A consumer toy brand wants a foldable camera quadcopter for beginners and families, made under contract. Buyers fly it indoors and in calm gardens, watch its picture on a phone, and carry it in a school bag. It sells as a low-priced toy, so the cost of parts and assembly matters a great deal.

It will hit furniture and floors, and must take this without tools or skill. Users change the battery by hand, but must not reach the cell without a tool. Fingers must not reach the drive. Propeller guards will follow as an accessory, so the craft needs a place for them. The decorated area on top changes between retailers, late in production, without touching the rest of the body. The craft works with the brand's present 2.4 GHz handset and charges from the 5 V USB micro-B lead packed with its other toys.

The maker is a general toy contractor with moulding, stamping, turning, die casting, printing, sewing, circuit assembly and packing, and the usual suppliers of small motors, cells, hardware and electronics.

| Target | Value |
|---|---|
| Volume | 100,000 a year |
| Flying mass | 150 g at most |
| Size in flight, over the rotor discs | 340 × 340 mm at most |
| Folded, propellers on | 260 × 180 × 55 mm at most |
| Supply and hover power | 3.7 V, 19 W |
| Flight time | 0.13 h (about 8 minutes) |
| Lift at full throttle | at least 1.4 times the weight |
| Charging time | 3 h at most |
| Camera | 720p, live |
| Control range outdoors | 40 m |
| Drop onto a wooden floor | 1 m, flies again |
| Rules | EN 71 and EN 62115 toy safety, radio approval |

# The design

**What eight minutes on one cell demands**

I budget 126 g, under the 150 g limit, because flight time falls quickly with weight. Each rotor then carries 0.126 × 9.81 / 4 = 0.31 N. The 340 mm square leaves room for four 135 mm propellers at 162 by 168 mm, which cover 297 by 303 mm.

Ideal hover power per rotor is 0.31^1.5 / √(2 × 1.2 × 0.0143) = 0.93 W. I assume a moulded blade reaches a little under half of that efficiency, so the shaft needs about 2.0 W. At 4,200 rpm that is 4.6 mN·m.

**Why the rotors are geared**

A cheap coreless motor of 8.5 by 20 mm runs at 46,000 rpm unloaded on 3.7 V, so it gives 0.77 mN·m per ampere. Turning the 135 mm propeller directly would take 4.6 / 0.77 = 6 A, nearly three quarters of its stall current of 3.7 / 0.45 = 8.2 A. A 65 mm propeller on the bare shaft needs less torque for the same lift, 4.6 × 65 / 135 = 2.2 mN·m, but still 2.9 A.

With 9 teeth driving 56, a ratio of 6.2, the motor needs 0.74 mN·m and draws about 1.3 A with losses. At full throttle it draws 2.2 A and turns at 46,000 × (3.7 − 2.2 × 0.45) / 3.7 = 33,700 rpm. The rotor then reaches 5,400 rpm, and lift rises by (5,400 / 4,200)² = 1.65.

The motor stands pinion down, 13 mm inboard of the rotor. The gear is acetal, module 0.4, with a 2.4 mm face. The rotor shaft is 2 mm stainless steel in two oil-filled bronze bushes, 17.8 mm apart between centres. Lift passes from the gear's hub into the lower bush. An acetal collar, pinned to the shaft, drives the propeller by two flats and limits end play to 0.25 mm.

**Folding arms that do not stack**

Hinges at the fuselage's flank would need arms about 66 mm long, with hinges 90 mm apart fore and aft. Folded along the body, each arm with its pod reaches 81 mm, so front and rear would have to stack. I put the hinges at the ends of fixed roots instead, 94 mm apart across and 119 mm fore and aft. The arms are now 42 mm from hinge to rotor. They fold through 110 degrees and meet nose to nose with about 4 mm between them, all at one height.

The fold axes are vertical. A horizontal axis would put lift on the latch, 0.51 N × 42 mm = 21 mN·m at full throttle. Here only the rotor's reaction of about 8 mN·m tries to turn the joint, and the detent holds to an estimated 28.

Each arm turns on a hollow 6 mm post under the top shell. An acetal floor in its neck carries a spring tongue, 8 mm wide and 1.3 thick, with a wedge that drops into a notched track. The tongue stays bent 0.2 mm with the wedge in the notch, which takes up the play. Creep and moulding tolerances eat into this bend, so it must be tried on aged arms and deepened if they work loose. It lets go at an estimated 120 mN·m, or 2.9 N at the rotor, so a knock in the folding direction folds the arm. The two ends of the fork's slot are the stops.

**Bodywork for a hundred thousand a year**

This volume pays for injection moulds, and ABS at 1.0 to 1.2 mm suits the shells, arms and battery case. Lower shell, arm and battery tray need one slide each; the top shell, panel and nose cover need none. Propellers are polypropylene, which bends in a knock. Tongue, gear and collar are acetal because they slide or stay bent. Shafts are headed from wire, knurled and cross-drilled. Foam pads are die cut.

The roof panel is a separate snap-in piece, so decoration can change late. The nose cover comes off with two screws and frees the camera, which looks 20 degrees down. A slot 15 mm wide and 3 high in each pod's rim is the place for a guard.

**A battery that a child can change**

The cell is 30 by 42 by 8 mm, 850 mAh. It sits in a screwed case that slides in from the tail against two braced walls. These stop it 0.3 mm short of the contact block, so the contacts take no knock. A thumb latch in the lid holds it, and ridges underneath give a finger grip. The cell has 0.7 to 1.2 mm above it to swell. The foam pad under it is die cut with the same slots as the tray, because a plain pad would cover most of the inner ones.

A charger in the pack gives 0.4 A and sheds (5 − 3.7) × 0.4 = 0.5 W through copper pours to the socket's shell. An empty cell at 2.8 V makes that 0.9 W, for which the pours have to be sized.

**Boards and leads**

One 42 mm flight board under the head carries the controller, gyro, barometer, radio and four motor switches. A bought Wi-Fi board below it handles the picture. Both have wire aerials inside the plastic shell. Motor leads pass each hinge post on the side toward which the arm folds, so folding slackens them. Motors, lights, video board and supply all plug into the flight board. The controller limits a blocked motor to 3 A and stops all four after 0.3 s. That stop is only firmware, so logic gates ahead of the motor switches pass its signals only while the controller keeps pulsing them, and shut within 0.1 s if it hangs. Comparators on the motor currents also shut them, after 0.5 s above 4 A, until the battery is taken out.

**Assembly and repair**

Each arm is built alone: bushes, motor, cap, shaft with gear, collar and pin, then floor and guard. Lights, contacts and camera go into the lower shell, the arms drop onto their posts, and the flight board is screwed down and plugged in. The top shell and nose cover close everything with ten screws from below. Propellers go on next, with one screw each, and the battery slides in last. An arm can be replaced whole once the top shell is off.

**Check against the brief**

None of the changes asked for below is in the model that follows yet, and all of them hold up its release.

- **Volume:** not shown yet. The processes suit it, but 400,000 arms a year need mould cavities and assembly time worked out. Cost is not yet worked out, and 36 screws are a lot for a cheap toy, so snaps must replace some.
- **Mass:** to be weighed. The budget is 126 g, but estimates added assembly by assembly come to about 144 g. Both are under 150 g, without guards, feet and stronger arms. Those will hardly fit in the 6 g left, so which pieces can lose weight has to be worked out.
- **Size in flight:** met, 297 by 303 mm in a square of 340.
- **Folded size:** met, about 230 by 160 by 47 mm against 260 by 180 by 55, if the user turns the propellers parallel. The blades still set the width. At the same slant of 35 degrees, 170 mm blades would make it 230 + 35 × cos 35° = 259 mm even before the rotors move apart, so the folded size must be checked again, with feet on.
- **Supply and hover power:** the supply is met, one 3.7 V cell. The power is missed by about 1 W on the estimate: the rotors take 4 × 1.3 × 3.7 = 19.2 W and the video board adds 0.8 W. At 144 g it would be 19.2 × (144 / 126)^1.5 + 0.8 = 24 W. Larger propellers with new gearing must cut this, on rotors set further apart so that the blades clear each other. Even 170 mm, at which the discs fill the 340 mm square and touch, leaves 23.5 × 135 / 170 + 0.8 = 19.5 W, so the craft must get lighter too.
- **Flight time:** missed on the estimate, and to be tested. At 20 W, 0.13 h uses 2.6 of the cell's 3.1 Wh. At 144 g the same 2.6 Wh would last about 0.13 × (126 / 144)^1.5 = 0.11 h, which misses. The larger propellers and the lower weight must make this up too.
- **Lift:** to be tested. 1.65 times the weight at 126 g, about 1.45 at 144 g.
- **Charging:** 0.85 / 0.4 = 2.1 h before the current tapers. To be tested. The pack's socket takes the brand's USB micro-B lead.
- **Camera:** 720p is met by the bought module. The live picture is to be tested.
- **Range:** to be tested.
- **Handset:** open. The brand must supply its radio protocol, and the flight board's radio must be matched to it.
- **Drop:** missed on the estimate, to be tested, and the main doubt. An arm yields at an estimated 13 N upward on its pod, about ten times the weight, so a landing on one pod may break it. At that force a 1 m fall needs about 0.1 m of give. The neck and its hinge post must be stronger and the pod needs a soft foot, all sized by drop tests. A knock from the side drives the arm against its open stop instead of folding it, so the stop's strength has to be worked out too.
- **Fingers off the drive:** not shown. A screwed guard covers the gears, but its vents are 5 mm wide and the gear turns 1 mm above them. A small fingertip may touch it, so the vents must be narrower.
- **Rules:** missed while the blades are exposed, and the rest is to be tested. Guards must come fitted to every craft, which the brand must agree to in place of a later accessory, and pull off by hand for folding. Their shape and mass have to be worked out with the larger propellers. With the present propellers, guards, feet and stronger arms may add only 126 × 1.65 / 1.4 − 144 = 4.5 g together before the lift falls short. The motor cut-off works without the controller. But if the firmware fails and still pulses the gates, a motor blocked below about half throttle stays under 4 A, and its heat is to be tested. Nor can the gates stop a motor whose switch has failed closed. Blocked, it would draw 3.7 / 0.45 = 8.2 A, which the cell's 15 A protection lets through, so this is to be tested too. That is 30 W in a 6 g motor, which will overheat, so each motor needs a thermal cut-out in its leads.

One smaller fault remains open. The supply plug is rated at 9 A with 15 A in bursts, and full throttle takes 4 × 2.2 = 8.8 A for the motors and about 0.3 A for the rest. A plug and socket of higher rating must replace it.

design.py (build123d, millimetres) builds the pieces and their assembly, and ends with product, the parts list, where each made piece names the folder of its shop programs. Its other words: bodies: what moves as one, the first standing still; joins: how the copies of a body hold; joints: a tree, each at 0 in the pose drawn; stops: copies that meet at the end of a range; couples: gears, screws, belts and cables; followers: pushed along until they touch; cables: drawn only; order: each copy with the way it comes from, and how far; show: about six seconds of the product at work; limbs: a latch, tab or flap that bends as part of its piece; yearly: how many are made in a year; spec: the ratings, loads, sizes and flows of such a product; drives: what moves each axis; balances: it walks, flies, swims or balances. Part 1 of 2:

FILE: design.py
"""Foldable toy camera quadcopter: the nose points to -y, the craft's own left is +x."""
import functools
import math

from build123d import *


# Layout
ROTOR_X, ROTOR_Y = 81, 84
ARM_ANGLE = 36  # from the cross axis
ARM_LENGTH = 42  # fold axis to rotor axis
FOLD = 110
PIVOT_X = ROTOR_X - ARM_LENGTH * math.cos(math.radians(ARM_ANGLE))
PIVOT_Y = ROTOR_Y - ARM_LENGTH * math.sin(math.radians(ARM_ANGLE))
# name, side in x, side in y, propeller, its angle at rest
CORNERS = [("front left", 1, -1, "A", -120), ("front right", -1, -1, "B", -45), ("rear left", 1, 1, "B", -49), ("rear right", -1, 1, "A", -128)]

# Mouldings
WALL, ROOF_WALL, DECK_WALL, NOSE_WALL, TRAY_WALL, RIB = 1.0, 1.0, 1.1, 1.2, 1.0, 0.9
DRAFT, RIB_DRAFT = math.tan(math.radians(1)), math.tan(math.radians(0.6))
SEAM = 0.4
SCREW_D, PILOT_D, CLEAR_D, BOSS_D, HEAD_ROOM_D = 1.7, 1.35, 1.9, 3.7, 3.8  # 1.7 mm tapping screws
LEAD_IN, SNAP_PLAY = 0.3, 0.15

# Fuselage. Outlines are the left half, as corners (x, y, radius) from nose to tail.
BELLY, PARTING, LEAN_TOP, HIP_TOP = 1, 14, 34, 23
FLOOR = BELLY + WALL
PLAN = [(12.5, -84.8, 4), (28.7, -71, 8), (31.3, -54, 40), (32.6, -33, 14), (22.6, -20.5, 6), (21.2, 47.8, 8), (21.5, 61.5, 3)]
PLAN_ABOVE = [(12.2, -84, 3.5), (28, -70.6, 7.5), (28.6, -54, 40), (28.2, -32, 12), (21.8, -21.5, 6), (19.4, 47.8, 8), (12.6, 58.7, 3)]
PLAN_BELOW = [(16.8, -80.4, 4), (28.4, -70.9, 8), (31, -54, 40), (32.3, -33.1, 14), (22.3, -20.7, 6), (20.9, 47.8, 8), (21.2, 61.2, 3)]
NOSE_THICKENING = [(0.1, 0.5), (0.7, 0.2), (0.5, 0)]  # at the first corners
HIPS = [(28.1, 19.2, 6), (26.5, 57.5, 8), (9, 65.5, 8)]
FLANK_X = (18.5, 23, 28, 34)
CREASE_BLEND, ROOF_EDGE_R = 1.5, 1.3
# y, crown height, crease x and height, slope just beyond the crease, heights at FLANK_X
ROOF = [
    (-90, 19.8, 11.0, 19.3, 0.18, 17.3, 16.2, 14.9, 12.0),
    (-76, 25.5, 12.3, 24.9, 0.24, 22.4, 21.6, 20.4, 16.8),
    (-62, 29.2, 13.0, 28.5, 0.28, 25.6, 25.0, 23.8, 19.0),
    (-48, 31.2, 13.4, 30.5, 0.26, 28.0, 27.3, 25.8, 20.5),
    (-34, 32.0, 13.9, 31.4, 0.20, 29.8, 28.4, 26.2, 21.0),
    (-20, 32.0, 14.0, 31.5, 0.20, 30.3, 28.6, 26.3, 22.0),
    (-6, 31.7, 14.1, 31.3, 0.24, 29.9, 28.2, 26.0, 23.0),
    (8, 31.2, 14.1, 30.8, 0.30, 29.2, 27.4, 25.3, 22.6),
    (22, 30.6, 14.1, 30.2, 0.32, 28.5, 26.6, 24.4, 21.7),
    (36, 30.0, 14.1, 29.6, 0.34, 27.8, 25.7, 23.4, 20.7),
    (50, 29.3, 14.1, 28.9, 0.36, 27.0, 24.8, 22.4, 19.5),
    (64, 28.1, 14.0, 27.7, 0.38, 25.7, 23.4, 20.9, 17.9),
]
PANEL_FRONT, PANEL_REAR = -32.2, 47.8
PANEL = [(13, PANEL_FRONT, 6), (18.3, -30, 1), (20.3, -18.8, 1), (26, -18.8, 0), (26, PANEL_REAR, 0)]
PANEL_SILL, PANEL_FALL = 26.5, 2.1  # height of its side seam at y = 0, and the seam's slope in degrees
HOOK_X, HOOK_W, HOOK_T, HOOK_BARB = 6.5, 5, 1.1, 0.6
HOOK_CATCH = {PANEL_FRONT: 23, PANEL_REAR: 20}  # height of the catch at each end
NOSE = [(36, -92, 0), (36, -69, 0), (26.5, -59, 5), (18.6, -59, 5.5), (13, -75.7, 1.5)]
BROW_TOP, BROW_X = 19, (14.5, 21)  # the lower shell rises round the lights
DISH_AT, DISH_TILT, DISH_D, DISH_DEPTH, DISH_RIM_D, DISH_FOOT = (23, -66.8, 25.2), (9, 7), 7.4, 0.5, 9.6, (12.4, 2.4)  # foot: diameter, and depth under the rim
CHIN_GROOVE_X, CHIN_GROOVE_W = 20.3, 1
TAIL_KNOB_AT, TAIL_KNOB_R = (0, 61, 25.3), 4
BUTTON_Y, BUTTON_D, BUTTON_NECK, BUTTON_ROOT, BUTTON_SLOT = -47.8, 9.8, 4.4, -39.6, 0.6
LED_X, LED_Z, LED_SEAT_Y, LED_SEAT_D, LED_WINDOW_D = 24.2, 15, -70.3, 3.1, 4.4  # seat for a 3 mm LED
# x, y, height of the tower's seat, height that the boss is cored to
SHELL_SCREWS = [(24.8, -34.5, 19, 26.2), (22.2, 25.5, 14, 21.7)]
NOSE_SCREW = (17, -73, 14, 22)
TOWER_D, TOWER_CUP = 5.7, 1.5
WAIST_RIB_Y = 8.5
BAY_RIBS_Y, BAY_RAIL_X, BAY_RAIL_TOP = (4, 14), 14, 17  # the rails guide the pack's top from the mouth on

# Arm roots and folds, about the fold axis with x along the arm
ROOT_HALF, ROOT_TOP, ROOT_BEVEL = 9.7, 17, 1.5
ROOT = [(-34, -ROOT_HALF, 0), (5.4, -ROOT_HALF, 0), (8.8, -3.7, 0), (8.8, 3.7, 0), (5.4, ROOT_HALF, 0), (-34, ROOT_HALF, 0)]
FORK_SILL = 4
POST_D, POST_PLAY, POST_SEAT, POST_SHOULDER_D = 6, 0.2, 8.5, 7.8
SHOULDER_Z = 6.1  # the face under the arm's ring, which the tongue keeps up against the top shell
DETENT_R, DETENT_ROOT, DETENT_W, DETENT_T, DETENT_LIFT = 6.3, 16.6, 8, 1.3, 5  # the arm's spring tongue, and the degrees that it bends
DETENT_DEPTH, DETENT_PRELOAD, DETENT_FLANK = 0.6, 0.2, 55  # the arm starts to move at 28 mN m and unclicks at 120
STOP_PILLAR = [(2.9, -9.2, 0), (5.1, -9.2, 0), (6.7, -6.4, 0), (2.9, -6.4, 0)]  # backs the open stop and keys into the root's cover
TRACK_TOP, TRACK_T, PIP_TIP = 5.7, 1.2, 0.5  # the notched track that it rides on
DETENT_SLOT, LATCH_SLOT = 0.8, 1

# Arms
NECK_HALF, NECK_BOTTOM, NECK_TOP, NECK_BEVEL, RING_R = 6.1, 6.3, 13.8, 0.8, 6.5
NECK_SPLIT = NECK_BOTTOM + WALL
NECK_RIBS_Y, NECK_RIB_X, NECK_RIB_Z = (-2.2, 0, 2.2), (10, 15), 8.8  # tie the pivot's sleeve to the neck, and run out between these x
NECK_WALL_START = 1.5  # the side walls reach on beside the sleeve
ARM_SCREWS, GUARD_TAB_Z = [(18.6, 3.3), (18.6, -3.3)], NECK_BOTTOM - WALL
POD_R, POD_TOP, POD_BEVEL, POD_FACE, POD_FACE_HALF, POD_CORNER = 15, 20, 1.1, 22.5, 8.8, 2.2
PLINTH_TOP, PLINTH_R = 23, 4.5
RIM_NOTCH_ANGLES, RIM_NOTCH_W, RIM_NOTCH_R, RIM_NOTCH_Z = (67, 112, -67, -112), 3, 11.8, 16.3
GUARD_SLOT_W, GUARD_SLOT_Z = 15, (8.5, 11.5)
NUB_X, NUB_D, NUB_TIP_D, NUB_TOP = ARM_LENGTH + POD_R - 0.3, 5.2, 3, 8.1
NUB_SEAT, NUB_SPLIT, NUB_PILOT_END = 1.5, 2.5, 7.1  # the nub holds the guard's outer screw
BEARING_TOWER_D, BEARING_TOWER_Z = 5.4, (6, 26.4)
CAP_D, CAP_TOP, CAP_BEVEL, CAP_SLOTS, CAP_SLOT_W, CAP_SLOT_R, CAP_SLOT_Z = 12, 30, 1.1, 6, 1.7, 2.9, 24.8
CAP_WALL, CAP_LEG_W, CAP_CATCH, CAP_BARB = 1.2, 3, 16.5, 0.4
LEAD_D, LEAD_WAY_R, LEAD_WAY_W = 0.7, 5.05, 4.4  # the way of the motor's leads through cap and well, which also passes their plug

# Rotor drives
MODULE, PINION_TEETH, GEAR_TEETH, PROFILE_SHIFT = 0.4, 9, 56, 0.3
PINION_BACKLASH, GEAR_BACKLASH = 0.02, 0.1
PINION_D, PINION_Z, PINION_L = 4.6, 1.6, 3.2
GEAR_Z, GEAR_FACE, GEAR_HUB_D, GEAR_HUB_TOP = 2, 2.4, 4.6, 5.7
MOTOR_X = ARM_LENGTH - MODULE * (PINION_TEETH + GEAR_TEETH) / 2
MOTOR_D, MOTOR_L, MOTOR_SHAFT, MOTOR_SHAFT_OUT, MOTOR_NOSE, MOTOR_Z, MOTOR_GRIP = 8.5, 20, 1, 5, 3, 6, 13  # 8520 coreless motor
SHAFT_D, SHAFT_L, SHAFT_CHAMFER, SHAFT_HEAD_D, SHAFT_HEAD_T = 2, 33, 0.2, 3, 0.5
SHAFT_Z = GEAR_Z - SHAFT_HEAD_T  # the gear is pressed home on the shaft's head
GEAR_BORE, COLLAR_BORE = 2.02, 2.1  # tight on the knurl, and free on the plain shaft
KNURL_D, KNURL_L = 2.1, 3  # the gear's seat; the knurl's ridges are not drawn
PIN_D, PIN_L, PIN_Z = 1, 4, 32.3  # through collar and shaft: it drives the collar and leaves the rotor 0.25 of end play
BUSH_D, BUSH_BORE, BUSH_L, BUSH_PROUD, BUSH_GRIP = 3.5, 2.04, 3, 0.2, 0.04
CRUSH, CRUSH_D, CRUSH_ANGLES = 0.05, 0.8, (0, 130, 230)  # straight ribs in the motor's slit sleeve: overlap, width, places
COLLAR_D, COLLAR_Z, SPIGOT_D, SPIGOT_FLATS, FLATS_Z, COLLAR_TOP = 5, 26.75, 4.2, 3.2, 36, 41

# Propellers
PROP_D, HUB_D, HUB_Z, HUB_TOP, HUB_RECESS_D = 135, 6.8, 30.3, 47, 4.5
HUB_HEAD, HUB_HEAD_Z = [(7.9, 0, 2.4), (2, 4.1, 5), (-2, 4.1, 5), (-7.9, 0, 2.4), (-2, -4.1, 5), (2, -4.1, 5)], (43, 45.7)
BLADE_EDGE, BLADE_TIP_R = 0.7, 3.2
# radius, leading edge (y, z), trailing edge (y, z), thickness
BLADE = [
    (2, 3.6, 45.3, -3.6, 43.7, 1.5), (8, 6.2, 45.9, -7.3, 41.7, 1.3), (14, 8.1, 46.2, -11.1, 39.6, 1.2), (20, 9.1, 46.2, -13.6, 37.0, 1.1),
    (26, 8.9, 46.1, -13.2, 36.7, 1.0), (32, 8.4, 45.9, -11.8, 37.7, 1.0), (38, 7.8, 45.8, -10.3, 38.9, 0.9), (44, 7.2, 45.6, -9.0, 40.0, 0.9),
    (50, 6.6, 45.5, -7.8, 41.0, 0.9), (56, 6.0, 45.4, -6.7, 41.9, 0.8), (62, 5.5, 45.3, -5.7, 42.8, 0.8), (68, 5.0, 45.2, -4.8, 43.6, 0.8),
]

# Camera
CAMERA_W, CAMERA_TILT, CAMERA_TIP, CAMERA_BACK, CAMERA_GAP = 16.5, 20, (-89, 10.5), -77, 0.6
CAMERA_WALL, CAMERA_FLANGE_W, CAMERA_Z, LENS_D = 1.2, 22, (FLOOR, 13.8), 4.6
MODULE_W, MODULE_BARREL_D, MODULE_STEP, MODULE_PLAY, MODULE_LEDGE = 6.5, 6, 2.5, 0.05, 0.9  # the lens module and its seat

# Battery
PACK_HALF, PACK_FRONT, PACK_Z, PACK_PLAY = 16.6, 1, (FLOOR + 0.1, PARTING - 0.2), 0.2
PACK = [(PACK_HALF, PACK_FRONT, 2), (PACK_HALF, 61.6, 2), (8.4, 65.3, 6)]
PACK_STOP_X, PACK_STOP_TOP, PACK_STOP_BRACE = 11.3, 8, 6  # two braced walls take the pack's front
PACK_SCREWS, PACK_SCREW_SEAT, PACK_TOWER_TOP, PACK_LIPS_Y = [(12.8, 6.2), (12.8, 57.6)], 3.7, 4.7, (18, 36)
CELL, CELL_Y = (30, 42, 8), 11
LATCH_W, LATCH_T, LATCH_ROOT, LATCH_PAD, LATCH_CATCH, LATCH_END, LATCH_BARB = 11, 1.5, 53.5, 9, 64.2, 69, 1.1
LATCH_PRESS, LATCH_ROOM = 6.5, 1.4  # degrees that a thumb bends the latch, and the depth at which the tray stops it
CHARGER, CHARGER_T, CHARGER_VENTS_Y = [(15.2, 53.8, 1), (15.2, 60.7, 1), (8, 64, 2)], 0.8, 55
CHARGER_TOP = PACK_TOWER_TOP + CHARGER_T
CHARGER_PADS, CHARGE_LAMP_AT, CHARGE_LAMP_D = [(-8.6, 55.6), (-8.6, 58.3), (-8.6, 61)], (-6, 62), 1.5  # pads: the cell's plus, minus and thermistor
CHARGE_WAY_X, CHARGE_WAY_Z, CHARGE_LANE, CHARGE_BEND = PACK_HALF - TRAY_WALL - 0.45, PACK_Z[0] + WALL + 0.35, 0.65, 1.8  # the charger's leads: the outermost one, their pitch and bend radius
USB, USB_MOUTH, USB_FACE, USB_PLAY = (7.5, 5, 2.5), (6.9, 1.85), 64.7, 0.35  # USB micro-B receptacle
GRIP_HALF, GRIP_W, GRIP_Z, GRIP_Y = 6.5, 1.6, BELLY + 0.2, (58, 62)  # ridges under the pack, to draw it out by
FENCES_Y = (3, 26)  # keep the rear motors' leads clear of the sliding pack
CONTACT_PITCH, CONTACT_D, CONTACT_Z, CONTACT_W, CONTACT_EAR_X, CONTACT_EAR_Z = 5, 2, 5.6, 10, 8, 7
CONTACT_L, CONTACT_GAP = 4.4, 0.3  # the block stands clear of the pack, and takes no knock
CONTACT_Y = PACK_FRONT - CONTACT_GAP - CONTACT_L / 2

# Boards. Places on the flight board are about its centre.
BOARD_Y, BOARD_Z, BOARD_SIZE, BOARD_T, BOARD_CORNER, BOARD_HOLE_D, BOARD_HOLE_PITCH = -42, 11, 42, 0.8, 3, 2, 35
BOARD_TOP = BOARD_Z + BOARD_T
MOTOR_SOCKETS = [(17.5, -6, 90), (-17.5, -6, -90), (17.5, 8, 90), (-17.5, 8, -90)]  # in the order of CORNERS
LIGHT_SOCKETS, VIDEO_SOCKET_AT, SUPPLY_SOCKET_AT = [(9.5, -18, 0), (-9.5, -18, 0)], (0, -18), (0, 18.2)
MOTOR_PITCH, SMALL_PITCH, SUPPLY_PITCH = 2.5, 1.25, 2.5
# width, depth, height, height with the plug
MOTOR_SOCKET, SUPPLY_SOCKET = (7.5, 3.8, 6, 8.1), (6.2, 3.6, 6, 9)  # JST EH, BT2.0
LIGHT_SOCKET, VIDEO_SOCKET = (4.25, 3.2, 4.2, 5.7), (6.75, 3.2, 4.2, 5.7)  # Molex PicoBlade
AERIAL_PAD, BAROMETER_AT = (-11, 18.5), (7, -12.3)
SWITCH_SIZE, SWITCH_BODY, SWITCH_STEM_D, SWITCH_HEIGHT, SWITCH_TRAVEL = 6, 3.5, 3.5, 5, 0.25
PLUNGER_D, PLUNGER_Y, PLUNGER_GAP = 2.4, BUTTON_Y - 0.8, 0.25
BUTTON_PRESS = 2.8  # degrees that the tongue bends to click the switch
VIDEO_Y, VIDEO_BOARD = -44, (22, 30, 0.8)
VIDEO_PAD, CELL_PAD, BAROMETER_FOAM, PAD_CORNER = (12, 20, 1), (20, 30, 0.5), (6, 6, 6), 1.5
FOAM_POST_W, FOAM_POST_Z = 5, BOARD_TOP + BAROMETER_FOAM[2]

UP = (Align.CENTER, Align.CENTER, Align.MIN)
DOWN = (Align.CENTER, Align.CENTER, Align.MAX)


# Shapes that the mouldings are built from
def mirrored(half):
    return [*half, *[(-x, y, r) for x, y, r in reversed(half)]]


def either_side(*places):
    return [(side * x, *rest) for x, *rest in places for side in (1, -1)]


def outline(corners, z=0.0, inset=0.0):
    """The closed outline through corners (x, y, radius), anticlockwise, moved inward by inset."""
    ends = []
    for k, (x, y, radius) in enumerate(corners):
        here = Vector(x, y, z)
        before, after = (Vector(*corners[(k + step) % len(corners)][:2], z) for step in (-1, 1))
        a, b = (here - before).normalized(), (after - here).normalized()
        turn = math.atan2(a.cross(b).Z, a.dot(b))
        inward = Vector(-a.Y - b.Y, a.X + b.X).normalized()
        here += inward * (inset / math.cos(turn / 2))
        r = max(radius - math.copysign(1, turn) * inset, 0.2) if radius else 0
        reach, bulge = r * math.tan(abs(turn) / 2), math.copysign(r / math.cos(turn / 2) - r, turn)
        ends.append((here - a * reach, here + inward * bulge, here + b * reach, r))
    edges = []
    for (start, middle, end, r), following in zip(ends, ends[1:] + ends[:1]):
        if r:
            edges.append(Edge.make_three_point_arc(start, middle, end))
        edges.append(Edge.make_line(end, following[0]))
    return Wire(edges)


def stack(corners, *levels):
    """A solid through one outline at levels of (height, inset): walls with their draft and bevels."""
    return Solid.make_loft([outline(corners, z, inset) for z, inset in levels], ruled=True)


def rectangle(x0, y0, x1, y1, radius=0):
    (x0, x1), (y0, y1) = sorted((x0, x1)), sorted((y0, y1))
    return [(x0, y0, radius), (x1, y0, radius), (x1, y1, radius), (x0, y1, radius)]


def block(x0, y0, x1, y1, z0, z1):
    return Solid.make_box(abs(x1 - x0), abs(y1 - y0), abs(z1 - z0), Plane((min(x0, x1), min(y0, y1), min(z0, z1))))


def rib(x0, y0, x1, y1, root, tip):
    """A rib or notch that has this size at its tip and grows toward its root."""
    return stack(rectangle(x0, y0, x1, y1), *sorted([(tip, 0), (root, -RIB_DRAFT * abs(tip - root))]))


def turned(*profile):
    """A solid of revolution about z through (radius, z), closed on the axis."""
    points = [(0, profile[0][1]), *profile, (0, profile[-1][1])]
    points = [p for k, p in enumerate(points) if k == 0 or p != points[k - 1]]
    return Solid.revolve(Face(Wire.make_polygon([(r, 0, z) for r, z in points])), 360, Axis.Z)


def boss(d, root, tip):
    """A boss or bore that has this diameter at its tip and grows toward its root."""
    return turned((d / 2 + RIB_DRAFT * abs(tip - root), root), (d / 2, tip))


def seat(mouth, end, d, taper=0.0):
    """A blind hole with a lead-in at its mouth."""
    step = math.copysign(LEAD_IN, end - mouth)
    return turned((d / 2 + LEAD_IN * 0.7, mouth), (d / 2, mouth + step), (d / 2 - taper * abs(end - mouth), end))


def pilot(mouth, end):
    """The hole that a tapping screw forms its thread in."""
    return seat(mouth, end, PILOT_D + 0.06, RIB_DRAFT)


def across(profile, x0, x1):
    """A profile of (y, z) drawn out along x."""
    return Solid.extrude(Face(Wire.make_polygon([(x0, y, z) for y, z in profile])), (x1 - x0, 0, 0))


def along(profile, y0, y1):
    """A profile of (x, z) drawn out along y."""
    return Solid.extrude(Face(Wire.make_polygon([(x, y0, z) for x, z in profile])), (0, y1 - y0, 0))


def arm_place(sx, sy):
    return Location((sx * PIVOT_X, sy * PIVOT_Y, 0), (0, 0, 90 * sy * (1 - sx) + sx * sy * ARM_ANGLE))


ARMS = [arm_place(sx, sy) for _, sx, sy, *_ in CORNERS]
FOLD_SIDES = [-sx * sy for _, sx, sy, *_ in CORNERS]  # +1 folds anticlockwise


# Fuselage skin
@functools.cache
def roof(depth=0.0):
    """All that lies under the fuselage's top surface, or under a surface that much deeper."""
    sections = []
    for k, (y, crown, crease_x, crease_z, slope, *flank) in enumerate(ROOF):
        a, b = ROOF[max(k - 1, 0)], ROOF[min(k + 1, len(ROOF) - 1)]
        fall = (b[1] - a[1]) / (b[0] - a[0])
        xs, zs = (crease_x, crease_x + CREASE_BLEND, *FLANK_X), (crease_z, crease_z - slope * CREASE_BLEND, *flank)
        slopes = [slope, *[(zs[i - 1] - zs[min(i + 1, 5)]) / (xs[min(i + 1, 5)] - xs[i - 1]) for i in range(1, 6)]]
        zs = [z - depth * math.hypot(1, s, fall) for z, s in zip(zs, slopes)]
        middle = Vector(0, y, 2 * (crown - depth * math.hypot(1, fall)) - zs[0])
        edges = [Edge.make_bezier((-crease_x, y, zs[0]), middle, (crease_x, y, zs[0]))]
        for side in (1, -1):
            points = [Vector(side * x, y, z) for x, z in zip(xs, zs)]
            edges.append(Edge.make_spline(points, [(points[0] - middle) / 14, Vector(side, 0, -slopes[-1] * 1.2)], parameters=[0, 1.5, 5, 9.5, 14.5, 20.5], scale=False))
            edges.append(Edge.make_line((side * xs[-1], y, zs[-1]), (side * xs[-1], y, 0)))
        sections.append(Wire([*edges, Edge.make_line((-xs[-1], y, 0), (xs[-1], y, 0))]))
    return Solid.make_loft(sections)


@functools.cache
def canopy(wall=0.0, roof_wall=0.0):
    """Head and spine above the parting; with walls, the room inside them."""
    sides = Solid.make_loft([outline(mirrored(PLAN), PARTING, wall), outline(mirrored(PLAN_ABOVE), LEAN_TOP, wall * 1.08)], ruled=True)
    body = (sides & roof(roof_wall)).solid()
    if wall:
        return body
    top = [edge for face in body.faces() if face.normal_at().Z > 0.6 for edge in face.edges()]
    return body.fillet(ROOF_EDGE_R, [edge for edge in top if sum(edge.is_same(other) for other in top) == 1])


@functools.cache
def upper_body(wall=0.0):
    """Canopy, hips and the four root covers; with a wall, the room inside them."""
    rise, deck = HIP_TOP - PARTING, wall * DECK_WALL / ROOF_WALL
    hips = stack(mirrored(HIPS), (PARTING, wall), (HIP_TOP - 0.8 - wall * 0.6, wall + rise * DRAFT * 2), (HIP_TOP - deck, wall * 0.6 + 1))
    knee = ROOT_TOP - ROOT_BEVEL - wall * 0.4
    cover = stack(ROOT, (PARTING, wall), (knee, wall + 0.05), (ROOT_TOP - deck, ROOT_BEVEL + wall * 0.4))
    with BuildPart() as body:
        add([canopy(wall, wall), hips])
        with Locations(*ARMS):
            add(cover)
        with Locations(TAIL_KNOB_AT):
            Sphere(TAIL_KNOB_R - wall, arc_size1=0, align=UP)
            add(turned((TAIL_KNOB_R - wall + 0.08, -4.5), (TAIL_KNOB_R - wall, 0)))
    return body.part


def thick_nosed(plan, wall):
    """The plan of the room in the lower shell, whose wall is thicker round the nose."""
    return mirrored([(x - dx * wall, y + dy * wall, r) for (x, y, r), (dx, dy) in zip(plan, NOSE_THICKENING)] + plan[len(NOSE_THICKENING):])


@functools.cache
def lower_body(wall=0.0):
    """Belly, hips and the four fork floors; with a wall, the room inside them."""
    floor, bevel, lean = BELLY + wall, 0.7 - wall * 0.4, (PARTING - BELLY) * DRAFT
    below, above = thick_nosed(PLAN_BELOW, wall), thick_nosed(PLAN, wall)
    belly = Solid.make_loft([outline(below, floor, wall + bevel), outline(below, floor + bevel, wall), outline(above, PARTING, wall)], ruled=True)
    with BuildPart() as body:
        add([belly, stack(mirrored(HIPS), (floor, wall + lean + bevel), (floor + bevel, wall + lean), (PARTING, wall))])
        with Locations(*ARMS):
            add(stack(ROOT, (floor, wall + lean + bevel), (floor + bevel, wall + lean), (PARTING, wall)))
    return body.part


def panel_room(inset=0.0):
    """What the top panel takes of the fuselage."""
    above = block(-40, -60, 40, 70, 0, 20).moved(Location((0, 0, PANEL_SILL), (-PANEL_FALL, 0, 0)))
    return (stack(mirrored(PANEL), (20, inset), (40, inset)) & above).solid()


def nose_room(inset=0.0, lean=0.0):
    """What the nose cover and the brows take of the fuselage; lean is the draft of its edge."""
    return stack(mirrored(NOSE), (PARTING, inset), (LEAN_TOP, inset + lean * (LEAN_TOP - PARTING)))


def brows():
    """What the lower shell takes above the parting, round the two lights."""
    return [along([(side * BROW_X[0], PARTING), (side * 40, PARTING), (side * 40, BROW_TOP), (side * BROW_X[1], BROW_TOP)], -95, -55) for side in (1, -1)]


def fork_slot(side):
    """The opening that the neck sweeps; its two ends are the fold's stops."""
    half, turn = NECK_HALF + 0.03, math.radians(FOLD)
    folded = [(u * math.cos(turn) - half * math.sin(turn), u * math.sin(turn) + half * math.cos(turn)) for u in (14, 4)]
    points = [(4, -half), (14, -half), (14, 14), *folded, (0, 6.5), (5, 5)]
    corners = [(x, side * y, 0) for x, y in points][::side]
    return stack(corners, (FORK_SILL, RIB_DRAFT * (NECK_SPLIT - FORK_SILL)), (PARTING + 1, -RIB_DRAFT * (PARTING + 1 - NECK_SPLIT)))


def lower_shell_notches():
    """Forks, battery mouth, finger notch and camera mouth: all open toward the parting."""
    camera = CAMERA_W / 2 + CAMERA_GAP
    return [*[fork_slot(side).moved(place) for place, side in zip(ARMS, FOLD_SIDES)],
            rib(-PACK_HALF - PACK_PLAY, 56, PACK_HALF + PACK_PLAY, 70, PARTING + 1, FLOOR),
            rib(-GRIP_HALF - 3, GRIP_Y[0] - 6, GRIP_HALF + 3, 70, PARTING + 1, BELLY - 0.5),
            rib(-camera, -90, camera, CAMERA_BACK - 0.5, PARTING + 1, FLOOR)]


def screw_wells():
    """The wells in the belly that the shell screws are driven through."""
    wells = [boss(HEAD_ROOM_D, BELLY, height - WALL).moved(Location((x, y))) for x, y, height, _ in either_side(*SHELL_SCREWS, NOSE_SCREW)]
    step, wide = SHOULDER_Z - WALL, POST_SHOULDER_D / 2 - WALL
    well = turned((wide + 0.07, BELLY), (wide, step - 1), (HEAD_ROOM_D / 2 + 0.04, step), (HEAD_ROOM_D / 2, POST_SEAT - WALL))
    return wells + [well.moved(place) for place in ARMS]


def screw_bosses(screw, root):
    return [boss(BOSS_D, root, height).moved(Location((x, y))) for x, y, height, _ in either_side(screw)]


def screw_pilots(*screws):
    return [pilot(height, end).moved(Location((x, y))) for x, y, height, end in either_side(*screws)]


def light_bores():
    """Window and seat of each light."""
    bore = turned((LED_SEAT_D / 2, -1), (LED_SEAT_D / 2, WALL), (LED_WINDOW_D / 2, WALL), (LED_WINDOW_D / 2 + 0.2, 10))
    return [bore.moved(Location(at, (90, 0, 0))) for at in either_side((LED_X, LED_SEAT_Y, LED_Z))]


def belly_vents():
    """Slots under the video board, the waist, the battery and the arm roots."""
    slots = [rectangle(x - 1.1, y - 4, x + 1.1, y + 4, 1) for (x,) in either_side((9,), (13,)) for y in (-53, -43, -33)]
    slots += [rectangle(x - 1.1, -52, x + 1.1, -39, 1) for (x,) in either_side((17,), (21,), (25,))]
    slots += [rectangle(x - 1.1, -21, x + 1.1, -8, 1) for (x,) in either_side((9,), (13,), (17,))]
    slots += [rectangle(x - 2.3, y - 5.2, x + 2.3, y + 5.2, 1.6) for x in (-12.6, -6.3, 0, 6.3, 12.6) for y in (8, 20, 32, 44)]
    through = lambda slot: stack(slot, (0, 0), (FLOOR + 0.5, 0))
    return [*map(through, slots), *[through(rectangle(-21, y - 1.1, -10, y + 1.1, 1)).moved(place) for place in ARMS for y in (-4.5, 0, 4.5)]]


def pip(low, half_length):
    """The wedge under the arm's tongue, or its notch, with the tip at the height low."""
    half = PIP_TIP / 2
    wide = half + (NECK_BOTTOM - low) / math.tan(math.radians(DETENT_FLANK))
    return across([(-half, low), (half, low), (wide, NECK_BOTTOM), (-wide, NECK_BOTTOM)], DETENT_R - half_length, DETENT_R + half_length)


def stop_pillar(side):
    """It carries the force on the open stop into both shells."""
    corners = [(x, side * y, r) for x, y, r in STOP_PILLAR][::side]
    pillar = stack(corners, (FLOOR - 0.3, -0.14), (PARTING + 1, 0))
    return pillar.cut(block(-20, -20, 20, 20, PARTING, ROOT_TOP).cut(stack(ROOT, (PARTING, ROOF_WALL + 0.1), (ROOT_TOP, ROOF_WALL + 0.25))))


def detent_track(side):
    """A curved rib round the post, notched where the arm is open and where it is folded."""
    overrun, half, root = 16, TRACK_T / 2, FLOOR - 0.3
    section = Face(Wire.make_polygon([(DETENT_R + dr, 0, z) for dr, z in ((-half - 0.05, root), (half + 0.05, root), (half, TRACK_TOP), (-half, TRACK_TOP))]))
    track = Solid.revolve(section, FOLD + 2 * overrun, Axis.Z).rotate(Axis.Z, min(0, side * FOLD) - overrun)
    notch = pip(TRACK_TOP - DETENT_DEPTH, 1.4)
    return track.cut(notch, notch.rotate(Axis.Z, side * FOLD))


def make_lower_shell():
    shoulder, camera = SHOULDER_Z, CAMERA_W / 2 + CAMERA_GAP
    root = FLOOR - 0.3
    rail = PACK_HALF + PACK_PLAY + 0.05
    stop = PACK_FRONT + RIB_DRAFT * (LID_Z - PACK_STOP_TOP) - 0.01
    with BuildPart() as brow:
        add(brows())
        add(canopy(), mode=Mode.INTERSECT)
        add(nose_room(0.05, RIB_DRAFT), mode=Mode.INTERSECT)
        add(stack(thick_nosed(PLAN, WALL), (PARTING, WALL), (BROW_TOP + 1, WALL - 0.07)), mode=Mode.SUBTRACT)
    with BuildPart() as webs:  # ribs that run into the wall
        for side in (1, -1):
            add(rib(side * 18.4, LED_SEAT_Y - WALL, side * 28, LED_SEAT_Y - 0.05, root, BROW_TOP - 0.8))
            add(rib(side * (camera + 0.15), -86, side * (camera + 0.15 + WALL), CAMERA_BACK - CAMERA_WALL - 0.25, root, PARTING - 1))
            add(rib(side * 20.1, WAIST_RIB_Y, side * 23, WAIST_RIB_Y + RIB, root, PARTING - 0.5))
            add(rib(side * PACK_STOP_X, stop - WALL, side * 23, stop, root, PACK_STOP_TOP))
        add(Solid.make_loft([outline(mirrored(PLAN_BELOW), root, 0.9), outline(mirrored(PLAN), PARTING, 0.5), outline(mirrored(PLAN), BROW_TOP, 1.1)], ruled=True), mode=Mode.INTERSECT)
    with BuildPart() as shell:
        add(lower_body())
        add(lower_body(WALL), mode=Mode.SUBTRACT)
        add(lower_shell_notches(), mode=Mode.SUBTRACT)
        add([brow.part, webs.part])
        add([feature(side).moved(place) for place, side in zip(ARMS, FOLD_SIDES) for feature in (detent_track, stop_pillar)])
        with Locations(*ARMS):  # pivot posts
            add(turned((POST_SHOULDER_D / 2 + 0.05, root), (POST_SHOULDER_D / 2, shoulder), (POST_D / 2 + 0.04, shoulder), (POST_D / 2 - 0.04, NECK_TOP - 0.4), (POST_D / 2 - 0.3, NECK_TOP - 0.1)))
            add(turned((BOSS_D / 2 + 0.25, NECK_TOP), (BOSS_D / 2 + 0.12, NECK_TOP - 0.4), (BOSS_D / 2 + 0.07, POST_SEAT)), mode=Mode.SUBTRACT)
        for x, y, height, _ in either_side(*SHELL_SCREWS, NOSE_SCREW):  # towers, cupped to locate the bosses above
            with Locations((x, y)):
                rim = height + TOWER_CUP
                add(boss(TOWER_D, root, rim))
                add(turned((BOSS_D / 2 + 0.3, rim), (BOSS_D / 2 + 0.07, rim - LEAD_IN), (BOSS_D / 2 + 0.07, height), (CLEAR_D / 2, height), (CLEAR_D / 2, height - WALL)), mode=Mode.SUBTRACT)
        add(screw_wells(), mode=Mode.SUBTRACT)
        with Locations(*ARMS), Locations((0, 0, POST_SEAT)):
            Cylinder(CLEAR_D / 2, 3, mode=Mode.SUBTRACT)
        with Locations((0, BOARD_Y)), GridLocations(BOARD_HOLE_PITCH, BOARD_HOLE_PITCH, 2, 2):
            add(boss(BOSS_D, root, BOARD_Z))
            add(pilot(BOARD_Z, FLOOR + 2), mode=Mode.SUBTRACT)
        with Locations(*either_side((CONTACT_EAR_X, CONTACT_Y))):
            add(boss(BOSS_D, root, CONTACT_EAR_Z))
            add(pilot(CONTACT_EAR_Z, FLOOR), mode=Mode.SUBTRACT)
        for side in (1, -1):
            brace = across([(stop - 0.5, root), (stop - 0.5, PACK_STOP_TOP), (stop - WALL, PACK_STOP_TOP), (stop - WALL - PACK_STOP_BRACE, root)], -20, 20)
            add(brace & rib(side * (PACK_STOP_X + 1), -10, side * (PACK_STOP_X + 1 + RIB), stop, root, PACK_STOP_TOP + 1))
            add(rib(side * rail, stop - 0.5, side * (rail + RIB), 58, root, FLOOR + 2))
            add([rib(side * (rail + 0.05), y, side * (rail + RIB - 0.05), y + 3, FLOOR + 1, PARTING - 2) for y in FENCES_Y])
            add(rib(side * 8, CAMERA_BACK + 0.25, side * 12.5, CAMERA_BACK + 0.25 + WALL, root, PARTING - 1))
        add([rib(-6, y, 6, y + RIB, root, FLOOR + 2) for y in (VIDEO_Y - VIDEO_BOARD[1] / 2 - 0.2 - RIB, VIDEO_Y + VIDEO_BOARD[1] / 2 + 0.2)])
        add(belly_vents() + light_bores() + chin_grooves(), mode=Mode.SUBTRACT)
    return shell.part


def chin_grooves():
    """The two upright grooves that set off the nose's corners."""
    x, half = CHIN_GROOVE_X, CHIN_GROOVE_W / 2
    return [Solid.make_loft([outline(rectangle(side * (x - half - grow), -85, side * (x + half + grow), y), z) for z, y, grow in ((0, -77.2, 0.15), (PARTING - 0.5, -77.6, 0))], ruled=True) for side in (1, -1)]


def button_slot():
    """The slot round the power button's tongue."""
    with BuildPart() as slot:
        with BuildSketch(Plane.XY.offset(26)):
            for grow, mode in ((2 * BUTTON_SLOT, Mode.ADD), (0, Mode.SUBTRACT)):
                with Locations((0, BUTTON_Y)):
                    Circle((BUTTON_D + grow) / 2, mode=mode)
                    Rectangle(BUTTON_NECK + grow, BUTTON_ROOT - BUTTON_Y, align=(Align.CENTER, Align.MIN), mode=mode)
        extrude(amount=10)
    return slot.part


def bay_rail_scallops():
    """What is left out of the pack's rails between their ties."""
    ties = (*BAY_RIBS_Y, PANEL_REAR)
    gaps = [(a + ROOF_WALL + 0.2, b - 0.2) for a, b in zip(ties, ties[1:])]
    return [across([(a, LEAN_TOP), (a + 1, BAY_RAIL_TOP), (b - 1, BAY_RAIL_TOP), (b, LEAN_TOP)], side * (BAY_RAIL_X - 1.5), side * (BAY_RAIL_X + RIB + 1.5)) for a, b in gaps for side in (1, -1)]


def make_top_shell():
    high = LEAN_TOP + 2
    with BuildPart() as hanging:  # bosses and ribs under the roof
        add(screw_bosses(SHELL_SCREWS[0], high))
        with Locations((0, PLUNGER_Y)):
            add(boss(PLUNGER_D, high, BOARD_TOP + SWITCH_HEIGHT + PLUNGER_GAP))
        with Locations((BAROMETER_AT[0], BOARD_Y + BAROMETER_AT[1])), PolarLocations(0, 2, 0, 180):  # carries the barometer's foam
            add(rib(-FOAM_POST_W / 2, -RIB / 2, FOAM_POST_W / 2, RIB / 2, high, FOAM_POST_Z))
        for y, way in ((PANEL_FRONT, -1), (PANEL_REAR, 1)):
            add(rib(-11, y + way * 0.15, 11, y + way * (0.15 + ROOF_WALL), high, HOOK_CATCH[y]))
        add(roof(ROOF_WALL / 2), mode=Mode.INTERSECT)
    with BuildPart() as bay_ribs:  # hold the battery down and tie its rails to the walls
        for side in (1, -1):
            add([rib(side * BAY_RAIL_X, y, side * 24, y + ROOF_WALL, high, PARTING) for y in BAY_RIBS_Y])
            add(rib(side * BAY_RAIL_X, BAY_RIBS_Y[0], side * (BAY_RAIL_X + RIB), LATCH_END, high, PARTING))
        add(bay_rail_scallops(), mode=Mode.SUBTRACT)
        add(upper_body(ROOF_WALL / 2), mode=Mode.INTERSECT)
    with BuildPart() as symbol:
        with BuildSketch(Plane.XY.offset(28)):
            with Locations((0, BUTTON_Y)):
                Circle(2.9)
                Circle(2.1, mode=Mode.SUBTRACT)
                Rectangle(2.6, 4, align=(Align.CENTER, Align.MIN), mode=Mode.SUBTRACT)
                Rectangle(0.8, 3.7, align=(Align.CENTER, Align.MIN))
        extrude(amount=6)
        add(roof(0.18), mode=Mode.SUBTRACT)
    with BuildPart() as shell:
        add(upper_body())
        add(upper_body(ROOF_WALL), mode=Mode.SUBTRACT)
        add([hanging.part, bay_ribs.part])
        add([panel_room(), nose_room(-SEAM / 4, -RIB_DRAFT), button_slot(), symbol.part], mode=Mode.SUBTRACT)
        half = (BUTTON_NECK + BUTTON_SLOT) / 2
        add(roof(RIB) & block(-half, BUTTON_Y + BUTTON_D / 2 - 1, half, BUTTON_ROOT, PANEL_SILL, high), mode=Mode.SUBTRACT)  # thins the button's neck
        under = ROOT_TOP - WALL / 2
        with Locations(*ARMS):
            add(turned((POST_D / 2 + DECK_WALL + 0.2, under), (POST_D / 2 + DECK_WALL + 0.15, NECK_TOP)))
            add(turned((POST_D / 2 + 0.1, ROOT_TOP - DECK_WALL), (POST_D / 2 + 0.15, NECK_TOP)), mode=Mode.SUBTRACT)
            add(boss(BOSS_D, under, POST_SEAT))
            add(pilot(POST_SEAT, ROOT_TOP - DECK_WALL), mode=Mode.SUBTRACT)
        add(screw_bosses(SHELL_SCREWS[1], HIP_TOP - WALL / 2))
        add(screw_pilots(*SHELL_SCREWS), mode=Mode.SUBTRACT)
    return shell.part


def make_top_panel():
    with BuildPart() as hooks:
        for y, way in ((PANEL_FRONT, -1), (PANEL_REAR, 1)):
            face, catch = y - way * SEAM / 2, HOOK_CATCH[y] - SNAP_PLAY
            reach = SEAM / 2 + 0.15 + HOOK_BARB
            profile = [(0, LEAN_TOP), (0.14, catch), (reach, catch), (reach, catch - 0.5), (0.1, catch - 1.8), (0.12 - HOOK_T, catch - 1.8), (-HOOK_T - 0.1, LEAN_TOP)]
            for (x,) in either_side((HOOK_X,)):
                hook = across([(face + way * dy, z) for dy, z in profile], x - HOOK_W, x + HOOK_W)
                add(hook & rib(x - HOOK_W / 2, y - 3, x + HOOK_W / 2, y + 3, LEAN_TOP, catch - 2))
        add(roof(ROOF_WALL / 2), mode=Mode.INTERSECT)
    with BuildPart() as panel:
        add(canopy())
        add(canopy(WALL, ROOF_WALL), mode=Mode.SUBTRACT)
        add(panel_room(SEAM / 2), mode=Mode.INTERSECT)
        add(hooks.part)
    return panel.part


def make_nose_cover():
    with BuildPart() as hanging:
        add(screw_bosses(NOSE_SCREW, LEAN_TOP))
        for side in (1, -1):  # hold the camera's flange down
            add(rib(side * 6, CAMERA_BACK - 2.5, side * (6 + RIB), CAMERA_BACK + 0.3, LEAN_TOP, CAMERA_Z[1] + 0.05))
        add(roof(ROOF_WALL / 2), mode=Mode.INTERSECT)
    places = [Location((x, y, z), (DISH_TILT[0], math.copysign(DISH_TILT[1], x), 0)) for x, y, z in either_side(DISH_AT)]
    with BuildPart() as rims:  # the two raised eyes on the shoulders
        with Locations(*places):
            add(turned((DISH_FOOT[0] / 2, -DISH_FOOT[1]), (DISH_RIM_D / 2 + 0.4, -0.35), (DISH_RIM_D / 2 - 0.3, 0)))
        add(Solid.make_loft([outline(mirrored(PLAN), PARTING, 0.3), outline(mirrored(PLAN_ABOVE), LEAN_TOP, 0.3)], ruled=True), mode=Mode.INTERSECT)
        add(roof(NOSE_WALL - 0.2), mode=Mode.SUBTRACT)
    with BuildPart() as cover:
        add(canopy())
        add(canopy(WALL, NOSE_WALL), mode=Mode.SUBTRACT)
        add(rims.part)
        add(nose_room(SEAM / 8, RIB_DRAFT), mode=Mode.INTERSECT)
        add(brows(), mode=Mode.SUBTRACT)
        with Locations(*places):
            add(turned((DISH_D / 2 - 0.3, -DISH_DEPTH), (DISH_D / 2 + 0.3, DISH_DEPTH)), mode=Mode.SUBTRACT)
        add(hanging.part)
        add(screw_pilots(NOSE_SCREW), mode=Mode.SUBTRACT)
    return cover.part


# Camera
def camera_body(wall=0.0):
    """The camera housing's snout; with a wall, the room inside it, open to the rear."""
    (y, z), (low, high), tilt = CAMERA_TIP, CAMERA_Z, math.radians(CAMERA_TILT)
    y, z = y + wall * (math.cos(tilt) + math.sin(tilt)), z - wall * (math.cos(tilt) - math.sin(tilt))
    low, high, back = low + wall, high - wall, CAMERA_BACK + wall
    profile = [(y, z), (y + (z - low - 0.2) * math.tan(tilt), low + 0.2), (back, low), (back, high), (y + (high - 0.1 - z) / math.tan(tilt), high - 0.1)]
    half = CAMERA_W / 2 - wall
    plan = stack([(half - 0.2, -91, 0), (half, back, 0), (-half, back, 0), (0.2 - half, -91, 0)], (0, 0), (20, 0))
    body = (across(profile, -10, 10) & plan).solid()
    return body.chamfer(1 - wall * 0.6, None, [e for e in body.edges() if abs(e.center().X) > half - 0.5 and e.center().Z > 9 and e.center().Y < back - 0.1])


CAMERA_TURN = math.radians(CAMERA_TILT)
LENS_AT = (0, CAMERA_TIP[0] + CAMERA_WALL * math.cos(CAMERA_TURN) + 4.5 * math.sin(CAMERA_TURN), CAMERA_TIP[1] + CAMERA_WALL * math.sin(CAMERA_TURN) - 4.5 * math.cos(CAMERA_TURN))


def module_seat():
    """Two channels that the lens module's square body slides into from the rear: they centre it and keep it level."""
    half, cos, sin = MODULE_W / 2 + MODULE_PLAY, math.cos(CAMERA_TURN), math.sin(CAMERA_TURN)
    at = lambda back, up: (LENS_AT[1] + back * cos - up * sin, LENS_AT[2] + back * sin + up * cos)
    (low_y, low), (high_y, high), (front, end) = at(MODULE_STEP, -half), at(2 * MODULE_STEP, half), (CAMERA_TIP[0], CAMERA_BACK - 3)
    way = across([at(-2, half), (front - 2, low + 0.1), (low_y, low), (end + 1, low - 0.1), (end + 1, high + 0.1), (high_y, high)], -MODULE_W, MODULE_W)
    plan = lambda x, lean: stack([(x, front - 3, 0), (x + lean, end + 2, 0), (-x - lean, end + 2, 0), (-x, front - 3, 0)], (0, 0), (20, 0))
    lean = RIB_DRAFT * (end - front + 5)
    walls = plan(half + CAMERA_WALL + lean, -lean).cut(plan(half - MODULE_LEDGE - lean, lean), way & plan(half - lean / 3, lean))
    return walls & block(-10, front, 10, end, 0, 20) & camera_body(CAMERA_WALL / 2)


def make_camera_housing():
    with BuildPart() as housing:
        add(camera_body())
        add(block(-CAMERA_FLANGE_W / 2, CAMERA_BACK - CAMERA_WALL, CAMERA_FLANGE_W / 2, CAMERA_BACK, *CAMERA_Z))
        add(camera_body(CAMERA_WALL), mode=Mode.SUBTRACT)
        add(module_seat())
        with Locations(Location((0, LENS_AT[1], LENS_AT[2] - 0.2), (90, 0, 0))):
            Cylinder(LENS_D / 2, 5, mode=Mode.SUBTRACT)
    return housing.part


def make_camera_module():
    with BuildPart() as module:
        Cylinder(MODULE_BARREL_D / 2, MODULE_STEP, align=DOWN)
        with Locations((0, 0, -MODULE_STEP)):
            Box(MODULE_W, MODULE_W, MODULE_STEP, align=DOWN)
        Cone(1, 1.8, 0.5, align=DOWN, mode=Mode.SUBTRACT)
    return module.part


def make_video_board():
    with BuildPart() as board:
        Box(*VIDEO_BOARD, align=UP)
        with Locations((0, 2, VIDEO_BOARD[2])):
            Box(16, 16, 1.6, align=UP)  # radio shield
        with Locations((0, -12, VIDEO_BOARD[2])):
            Box(10, 3.5, 1, align=UP)  # ribbon socket
    return board.part


def make_led():
    with BuildPart() as led:
        Cylinder(1.9, 1, align=UP)
        Cylinder(1.5, 3.7, align=UP)
        with Locations((0, 0, 3.7)):
            Sphere(1.5)
        with GridLocations(2.5, 1, 2, 1):
            Box(0.5, 0.5, 4, align=DOWN)
    return led.part


# Arms
def teardrop(x0, r0, x1, r1, z0, z1, slope):
    """Two circles on the x axis joined by their tangents, narrowing upward by slope."""
    def ring(z, inset):
        a, b, turn = r0 - inset, r1 - inset, math.acos((r0 - r1) / (x1 - x0))
        p, q = (x0 + a * math.cos(turn), a * math.sin(turn)), (x1 + b * math.cos(turn), b * math.sin(turn))
        return Wire([Edge.make_line((p[0], -p[1], z), (q[0], -q[1], z)), Edge.make_three_point_arc((q[0], -q[1], z), (x1 + b, 0, z), (*q, z)),
                     Edge.make_line((*q, z), (*p, z)), Edge.make_three_point_arc((*p, z), (x0 - a, 0, z), (p[0], -p[1], z))])
    return Solid.make_loft([ring(z0, -slope * (z1 - z0)), ring(z1, 0)], ruled=True)


def pod(*levels):
    """The pod's outline, round about the rotor and tapering to the neck, at levels of (height, inset)."""
    back = ARM_LENGTH - POD_FACE
    turn = math.atan2(POD_FACE_HALF, -back) - math.acos(POD_R / math.hypot(back, POD_FACE_HALF))
    x, y, r = ARM_LENGTH + POD_R, POD_R * math.tan(turn / 2), POD_R - 0.1
    return stack([(POD_FACE, -POD_FACE_HALF, POD_CORNER), (x, -y, r), (x, y, r), (POD_FACE, POD_FACE_HALF, POD_CORNER)], *levels)


def neck(*levels):
    return stack(rectangle(0, -NECK_HALF, POD_FACE + 3.5, NECK_HALF), *levels)


def arm_body(wall=0.0):
    """Pod, plinth and neck of the arm's upper half; with a wall, the room inside them."""
    lean, knee = (POD_TOP - WALL) * DRAFT, wall * 0.4
    sides = wall * 1.02
    with BuildPart() as body:
        add(pod((WALL, sides), (POD_TOP - POD_BEVEL - knee, sides + lean), (POD_TOP - wall, lean + POD_BEVEL + knee)))
        add(neck((NECK_SPLIT, sides), (NECK_TOP - NECK_BEVEL - knee, sides + 0.1), (NECK_TOP - wall, 0.1 + NECK_BEVEL + knee)))
        add(teardrop(MOTOR_X, CAP_D / 2 - wall, ARM_LENGTH, PLINTH_R - wall, POD_TOP - 1.2 - wall, PLINTH_TOP - wall, 0.08))
    return body.part


def riser_notch():
    """The pod's wall under the neck, which the gear guard closes."""
    return rib(POD_FACE - 2, -NECK_HALF, POD_FACE + 2.2, NECK_HALF, 0, NECK_SPLIT)


def nub_notch():
    """The pod's wall under the nub, where the guard's ear stands."""
    return boss(NUB_D + 0.2, 0, NUB_SPLIT).moved(Location((NUB_X, 0, 0)))

def rim_notches():
    """Four vents in the pod's rim, round at both ends."""
    notch = rib(RIM_NOTCH_R, -RIM_NOTCH_W / 2, POD_R + 1, RIM_NOTCH_W / 2, POD_TOP + 1, RIM_NOTCH_Z)
    notch = notch.fillet(RIM_NOTCH_W / 2 - 0.2, [edge for edge in notch.edges() if edge.center().Z < POD_TOP and edge.center().X < POD_R])
    return [notch.moved(Location((ARM_LENGTH, 0, 0), (0, 0, angle))) for angle in RIM_NOTCH_ANGLES]


def guard_slot():
    """The socket for a propeller guard."""
    (low, high), half = GUARD_SLOT_Z, GUARD_SLOT_W / 2
    rings = [Wire.make_polygon([(x, -half - g, low - g), (x, half + g, low - g), (x, half + g, high + g), (x, -half - g, high + g)]) for x, g in ((ARM_LENGTH + 10.5, 0), (ARM_LENGTH + POD_R + 5, 0.2))]
    return Solid.make_loft(rings, ruled=True)


def crush_ribs():
    """Round ribs up the motor's bore, which grip the can along their whole length."""
    r, top = CRUSH_D / 2, MOTOR_Z + MOTOR_GRIP
    one = turned((r + CRUSH, MOTOR_Z), (r + CRUSH, top), (r - 0.25, top + 0.8)).moved(Location((MOTOR_D / 2 + r, 0, 0)))
    return [one.rotate(Axis.Z, angle) for angle in CRUSH_ANGLES]


def motor_well():
    """The motor's bore with its lip, and the slots for the cap's legs. The leads' way is open right through the lip: the plug drops through, and the leads swing up into the neck."""
    r, top, slot = MOTOR_D / 2, PLINTH_TOP + 1, CAP_LEG_W / 2 + 0.2
    with BuildPart() as well:
        with Locations((MOTOR_X, 0, 0)):
            add(turned((r - 1.1, MOTOR_Z - WALL), (r - 1, MOTOR_Z), (r + 0.05, MOTOR_Z), (r + 0.24, PLINTH_TOP - LEAD_IN), (r + 0.4, PLINTH_TOP), (r + 0.4, top)))
            add(crush_ribs(), mode=Mode.SUBTRACT)
            add(boss(2 * LEAD_WAY_R, top, MOTOR_Z - WALL) & rib(-8, -LEAD_WAY_W / 2, 0, LEAD_WAY_W / 2, top, MOTOR_Z - WALL))
            add(rib(-slot, -CAP_D / 2 - 0.05, slot, CAP_D / 2 + 0.05, top, CAP_CATCH - 2.5))
            add(rib(-slot - 0.1, -CAP_D / 2 - 1, slot + 0.1, CAP_D / 2 + 1, top, POD_TOP))
    return well.part


def ring_opening():
    """The ring's back is open for the leads."""
    return rib(-RING_R - 2, -RING_R - 2, NECK_WALL_START, RING_R + 2, 0, NECK_TOP - WALL)


def bush_seat(mouth, way):
    """A light press, which the thin tower bears; gear hub and collar trap the bushes against their shoulders."""
    r = (BUSH_D - BUSH_GRIP) / 2
    return turned((r + 0.15, mouth), (r, mouth + way * LEAD_IN), (r, mouth + way * (BUSH_L - BUSH_PROUD)))


def make_arm_upper():
    low, high = BEARING_TOWER_Z
    deck, ceiling = PLINTH_TOP - WALL / 2, NECK_TOP - WALL / 2
    with BuildPart() as arm:
        add(arm_body())
        with Locations((NUB_X, 0, 0)):
            add(turned((NUB_D / 2 - 0.1, NUB_SPLIT), (NUB_TIP_D / 2, NUB_TOP - 0.6), (NUB_TIP_D / 2 - 0.6, NUB_TOP)))
        add(arm_body(WALL), mode=Mode.SUBTRACT)
        add(boss(BOSS_D, POD_TOP - WALL / 2, NUB_SPLIT).moved(Location((NUB_X, 0, 0))) & arm_body(WALL / 2))
        add([riser_notch(), ring_opening(), nub_notch()], mode=Mode.SUBTRACT)
        with Locations((0, 0, NECK_TOP)):
            Cylinder(RING_R, WALL, align=DOWN)
        add(boss(POST_D + POST_PLAY + 2 * WALL, ceiling, NECK_SPLIT))
        bore = (POST_D + POST_PLAY) / 2
        web = along([(0, NECK_RIB_Z), (NECK_RIB_X[0], NECK_RIB_Z), (NECK_RIB_X[1], ceiling), (0, ceiling)], -NECK_HALF, NECK_HALF)
        add([web & rib(1, y - WALL / 2, POD_FACE, y + WALL / 2, NECK_TOP, NECK_RIB_Z - 0.5) for y in NECK_RIBS_Y])
        add(turned((bore + 0.03, NECK_SPLIT), (bore - 0.04, NECK_TOP)), mode=Mode.SUBTRACT)
        with BuildSketch(Plane.XZ):  # blend from the neck up to the pod
            with Locations((POD_FACE + 0.6, NECK_TOP - 0.3)):
                Rectangle(2.85, 2.8, align=(Align.MAX, Align.MIN))
            with Locations((POD_FACE - 2.25, NECK_TOP + 2.48)):
                Circle(2.5, mode=Mode.SUBTRACT)
        extrude(amount=NECK_HALF - NECK_BEVEL - 0.2, both=True)
        with Locations(*ARM_SCREWS):
            add(boss(BOSS_D, ceiling, NECK_BOTTOM + DETENT_T))
            add(pilot(NECK_BOTTOM + DETENT_T, NECK_TOP - WALL - 0.3), mode=Mode.SUBTRACT)
        with Locations((MOTOR_X, 0, 0)):
            add(boss(MOTOR_D + 2 * WALL, deck, MOTOR_Z - WALL).cut(rib(-8, -4, -MOTOR_D / 2 - 0.15, 4, 0, NECK_TOP - WALL)))
        for side in (1, -1):  # catches for the cap
            add(rib(MOTOR_X - 2.2, side * (CAP_D / 2 + 0.1), MOTOR_X + 2.2, side * (CAP_D / 2 + 0.1 + RIB), POD_TOP - WALL / 2, CAP_CATCH))
        with Locations((ARM_LENGTH, 0, 0)):
            r = BEARING_TOWER_D / 2
            add(turned((r, low), (r + 0.17, deck), (r + 0.05, deck), (r, high)))
            add([bush_seat(low, 1), bush_seat(high, -1), boss(SHAFT_D + 0.5, low, high)], mode=Mode.SUBTRACT)
        with Locations((NUB_X, 0, 0)):
            add(pilot(NUB_SPLIT, NUB_PILOT_END), mode=Mode.SUBTRACT)
        add([motor_well(), guard_slot(), *rim_notches()], mode=Mode.SUBTRACT)
    return arm.part


def make_neck_floor():
    """Closes the neck, rides on the post's shoulder and carries the detent."""
    bore, tip = (POST_D + POST_PLAY) / 2 + 0.03, DETENT_R - 1.1
    with BuildPart() as floor:
        with BuildSketch(Plane.XY.offset(NECK_BOTTOM)):
            Rectangle(POD_FACE + WALL - 0.1, 2 * NECK_HALF - 0.2, align=(Align.MIN, Align.CENTER))
            Circle(RING_R)
        extrude(amount=WALL)
        with BuildSketch(Plane.XY.offset(NECK_BOTTOM)):  # the thicker tongue, and its root under the screw bosses
            with Locations((DETENT_ROOT, 0)):
                Rectangle(DETENT_ROOT - tip, DETENT_W, align=(Align.MAX, Align.CENTER))
                Rectangle(2 * (ARM_SCREWS[0][0] - DETENT_ROOT), DETENT_W + 2 * DETENT_SLOT, align=(Align.MIN, Align.CENTER))
        extrude(amount=DETENT_T)
        with Locations(*[(x, y, NECK_BOTTOM) for x, y in ARM_SCREWS]):
            Cylinder(CLEAR_D / 2, DETENT_T, align=UP, mode=Mode.SUBTRACT)
        add(turned((bore + LEAD_IN, NECK_BOTTOM), (bore, NECK_BOTTOM + LEAD_IN), (bore, NECK_SPLIT)), mode=Mode.SUBTRACT)
        with BuildSketch(Plane.XY.offset(NECK_BOTTOM)):  # the slot that frees the detent's tongue
            with Locations((DETENT_ROOT, 0)):
                Rectangle(DETENT_ROOT - tip + DETENT_SLOT, DETENT_W + 2 * DETENT_SLOT, align=(Align.MAX, Align.CENTER))
                Rectangle(DETENT_ROOT - tip, DETENT_W, align=(Align.MAX, Align.CENTER), mode=Mode.SUBTRACT)
        extrude(amount=WALL, mode=Mode.SUBTRACT)
        add(pip(TRACK_TOP - DETENT_DEPTH - DETENT_PRELOAD, 1))
    return floor.part
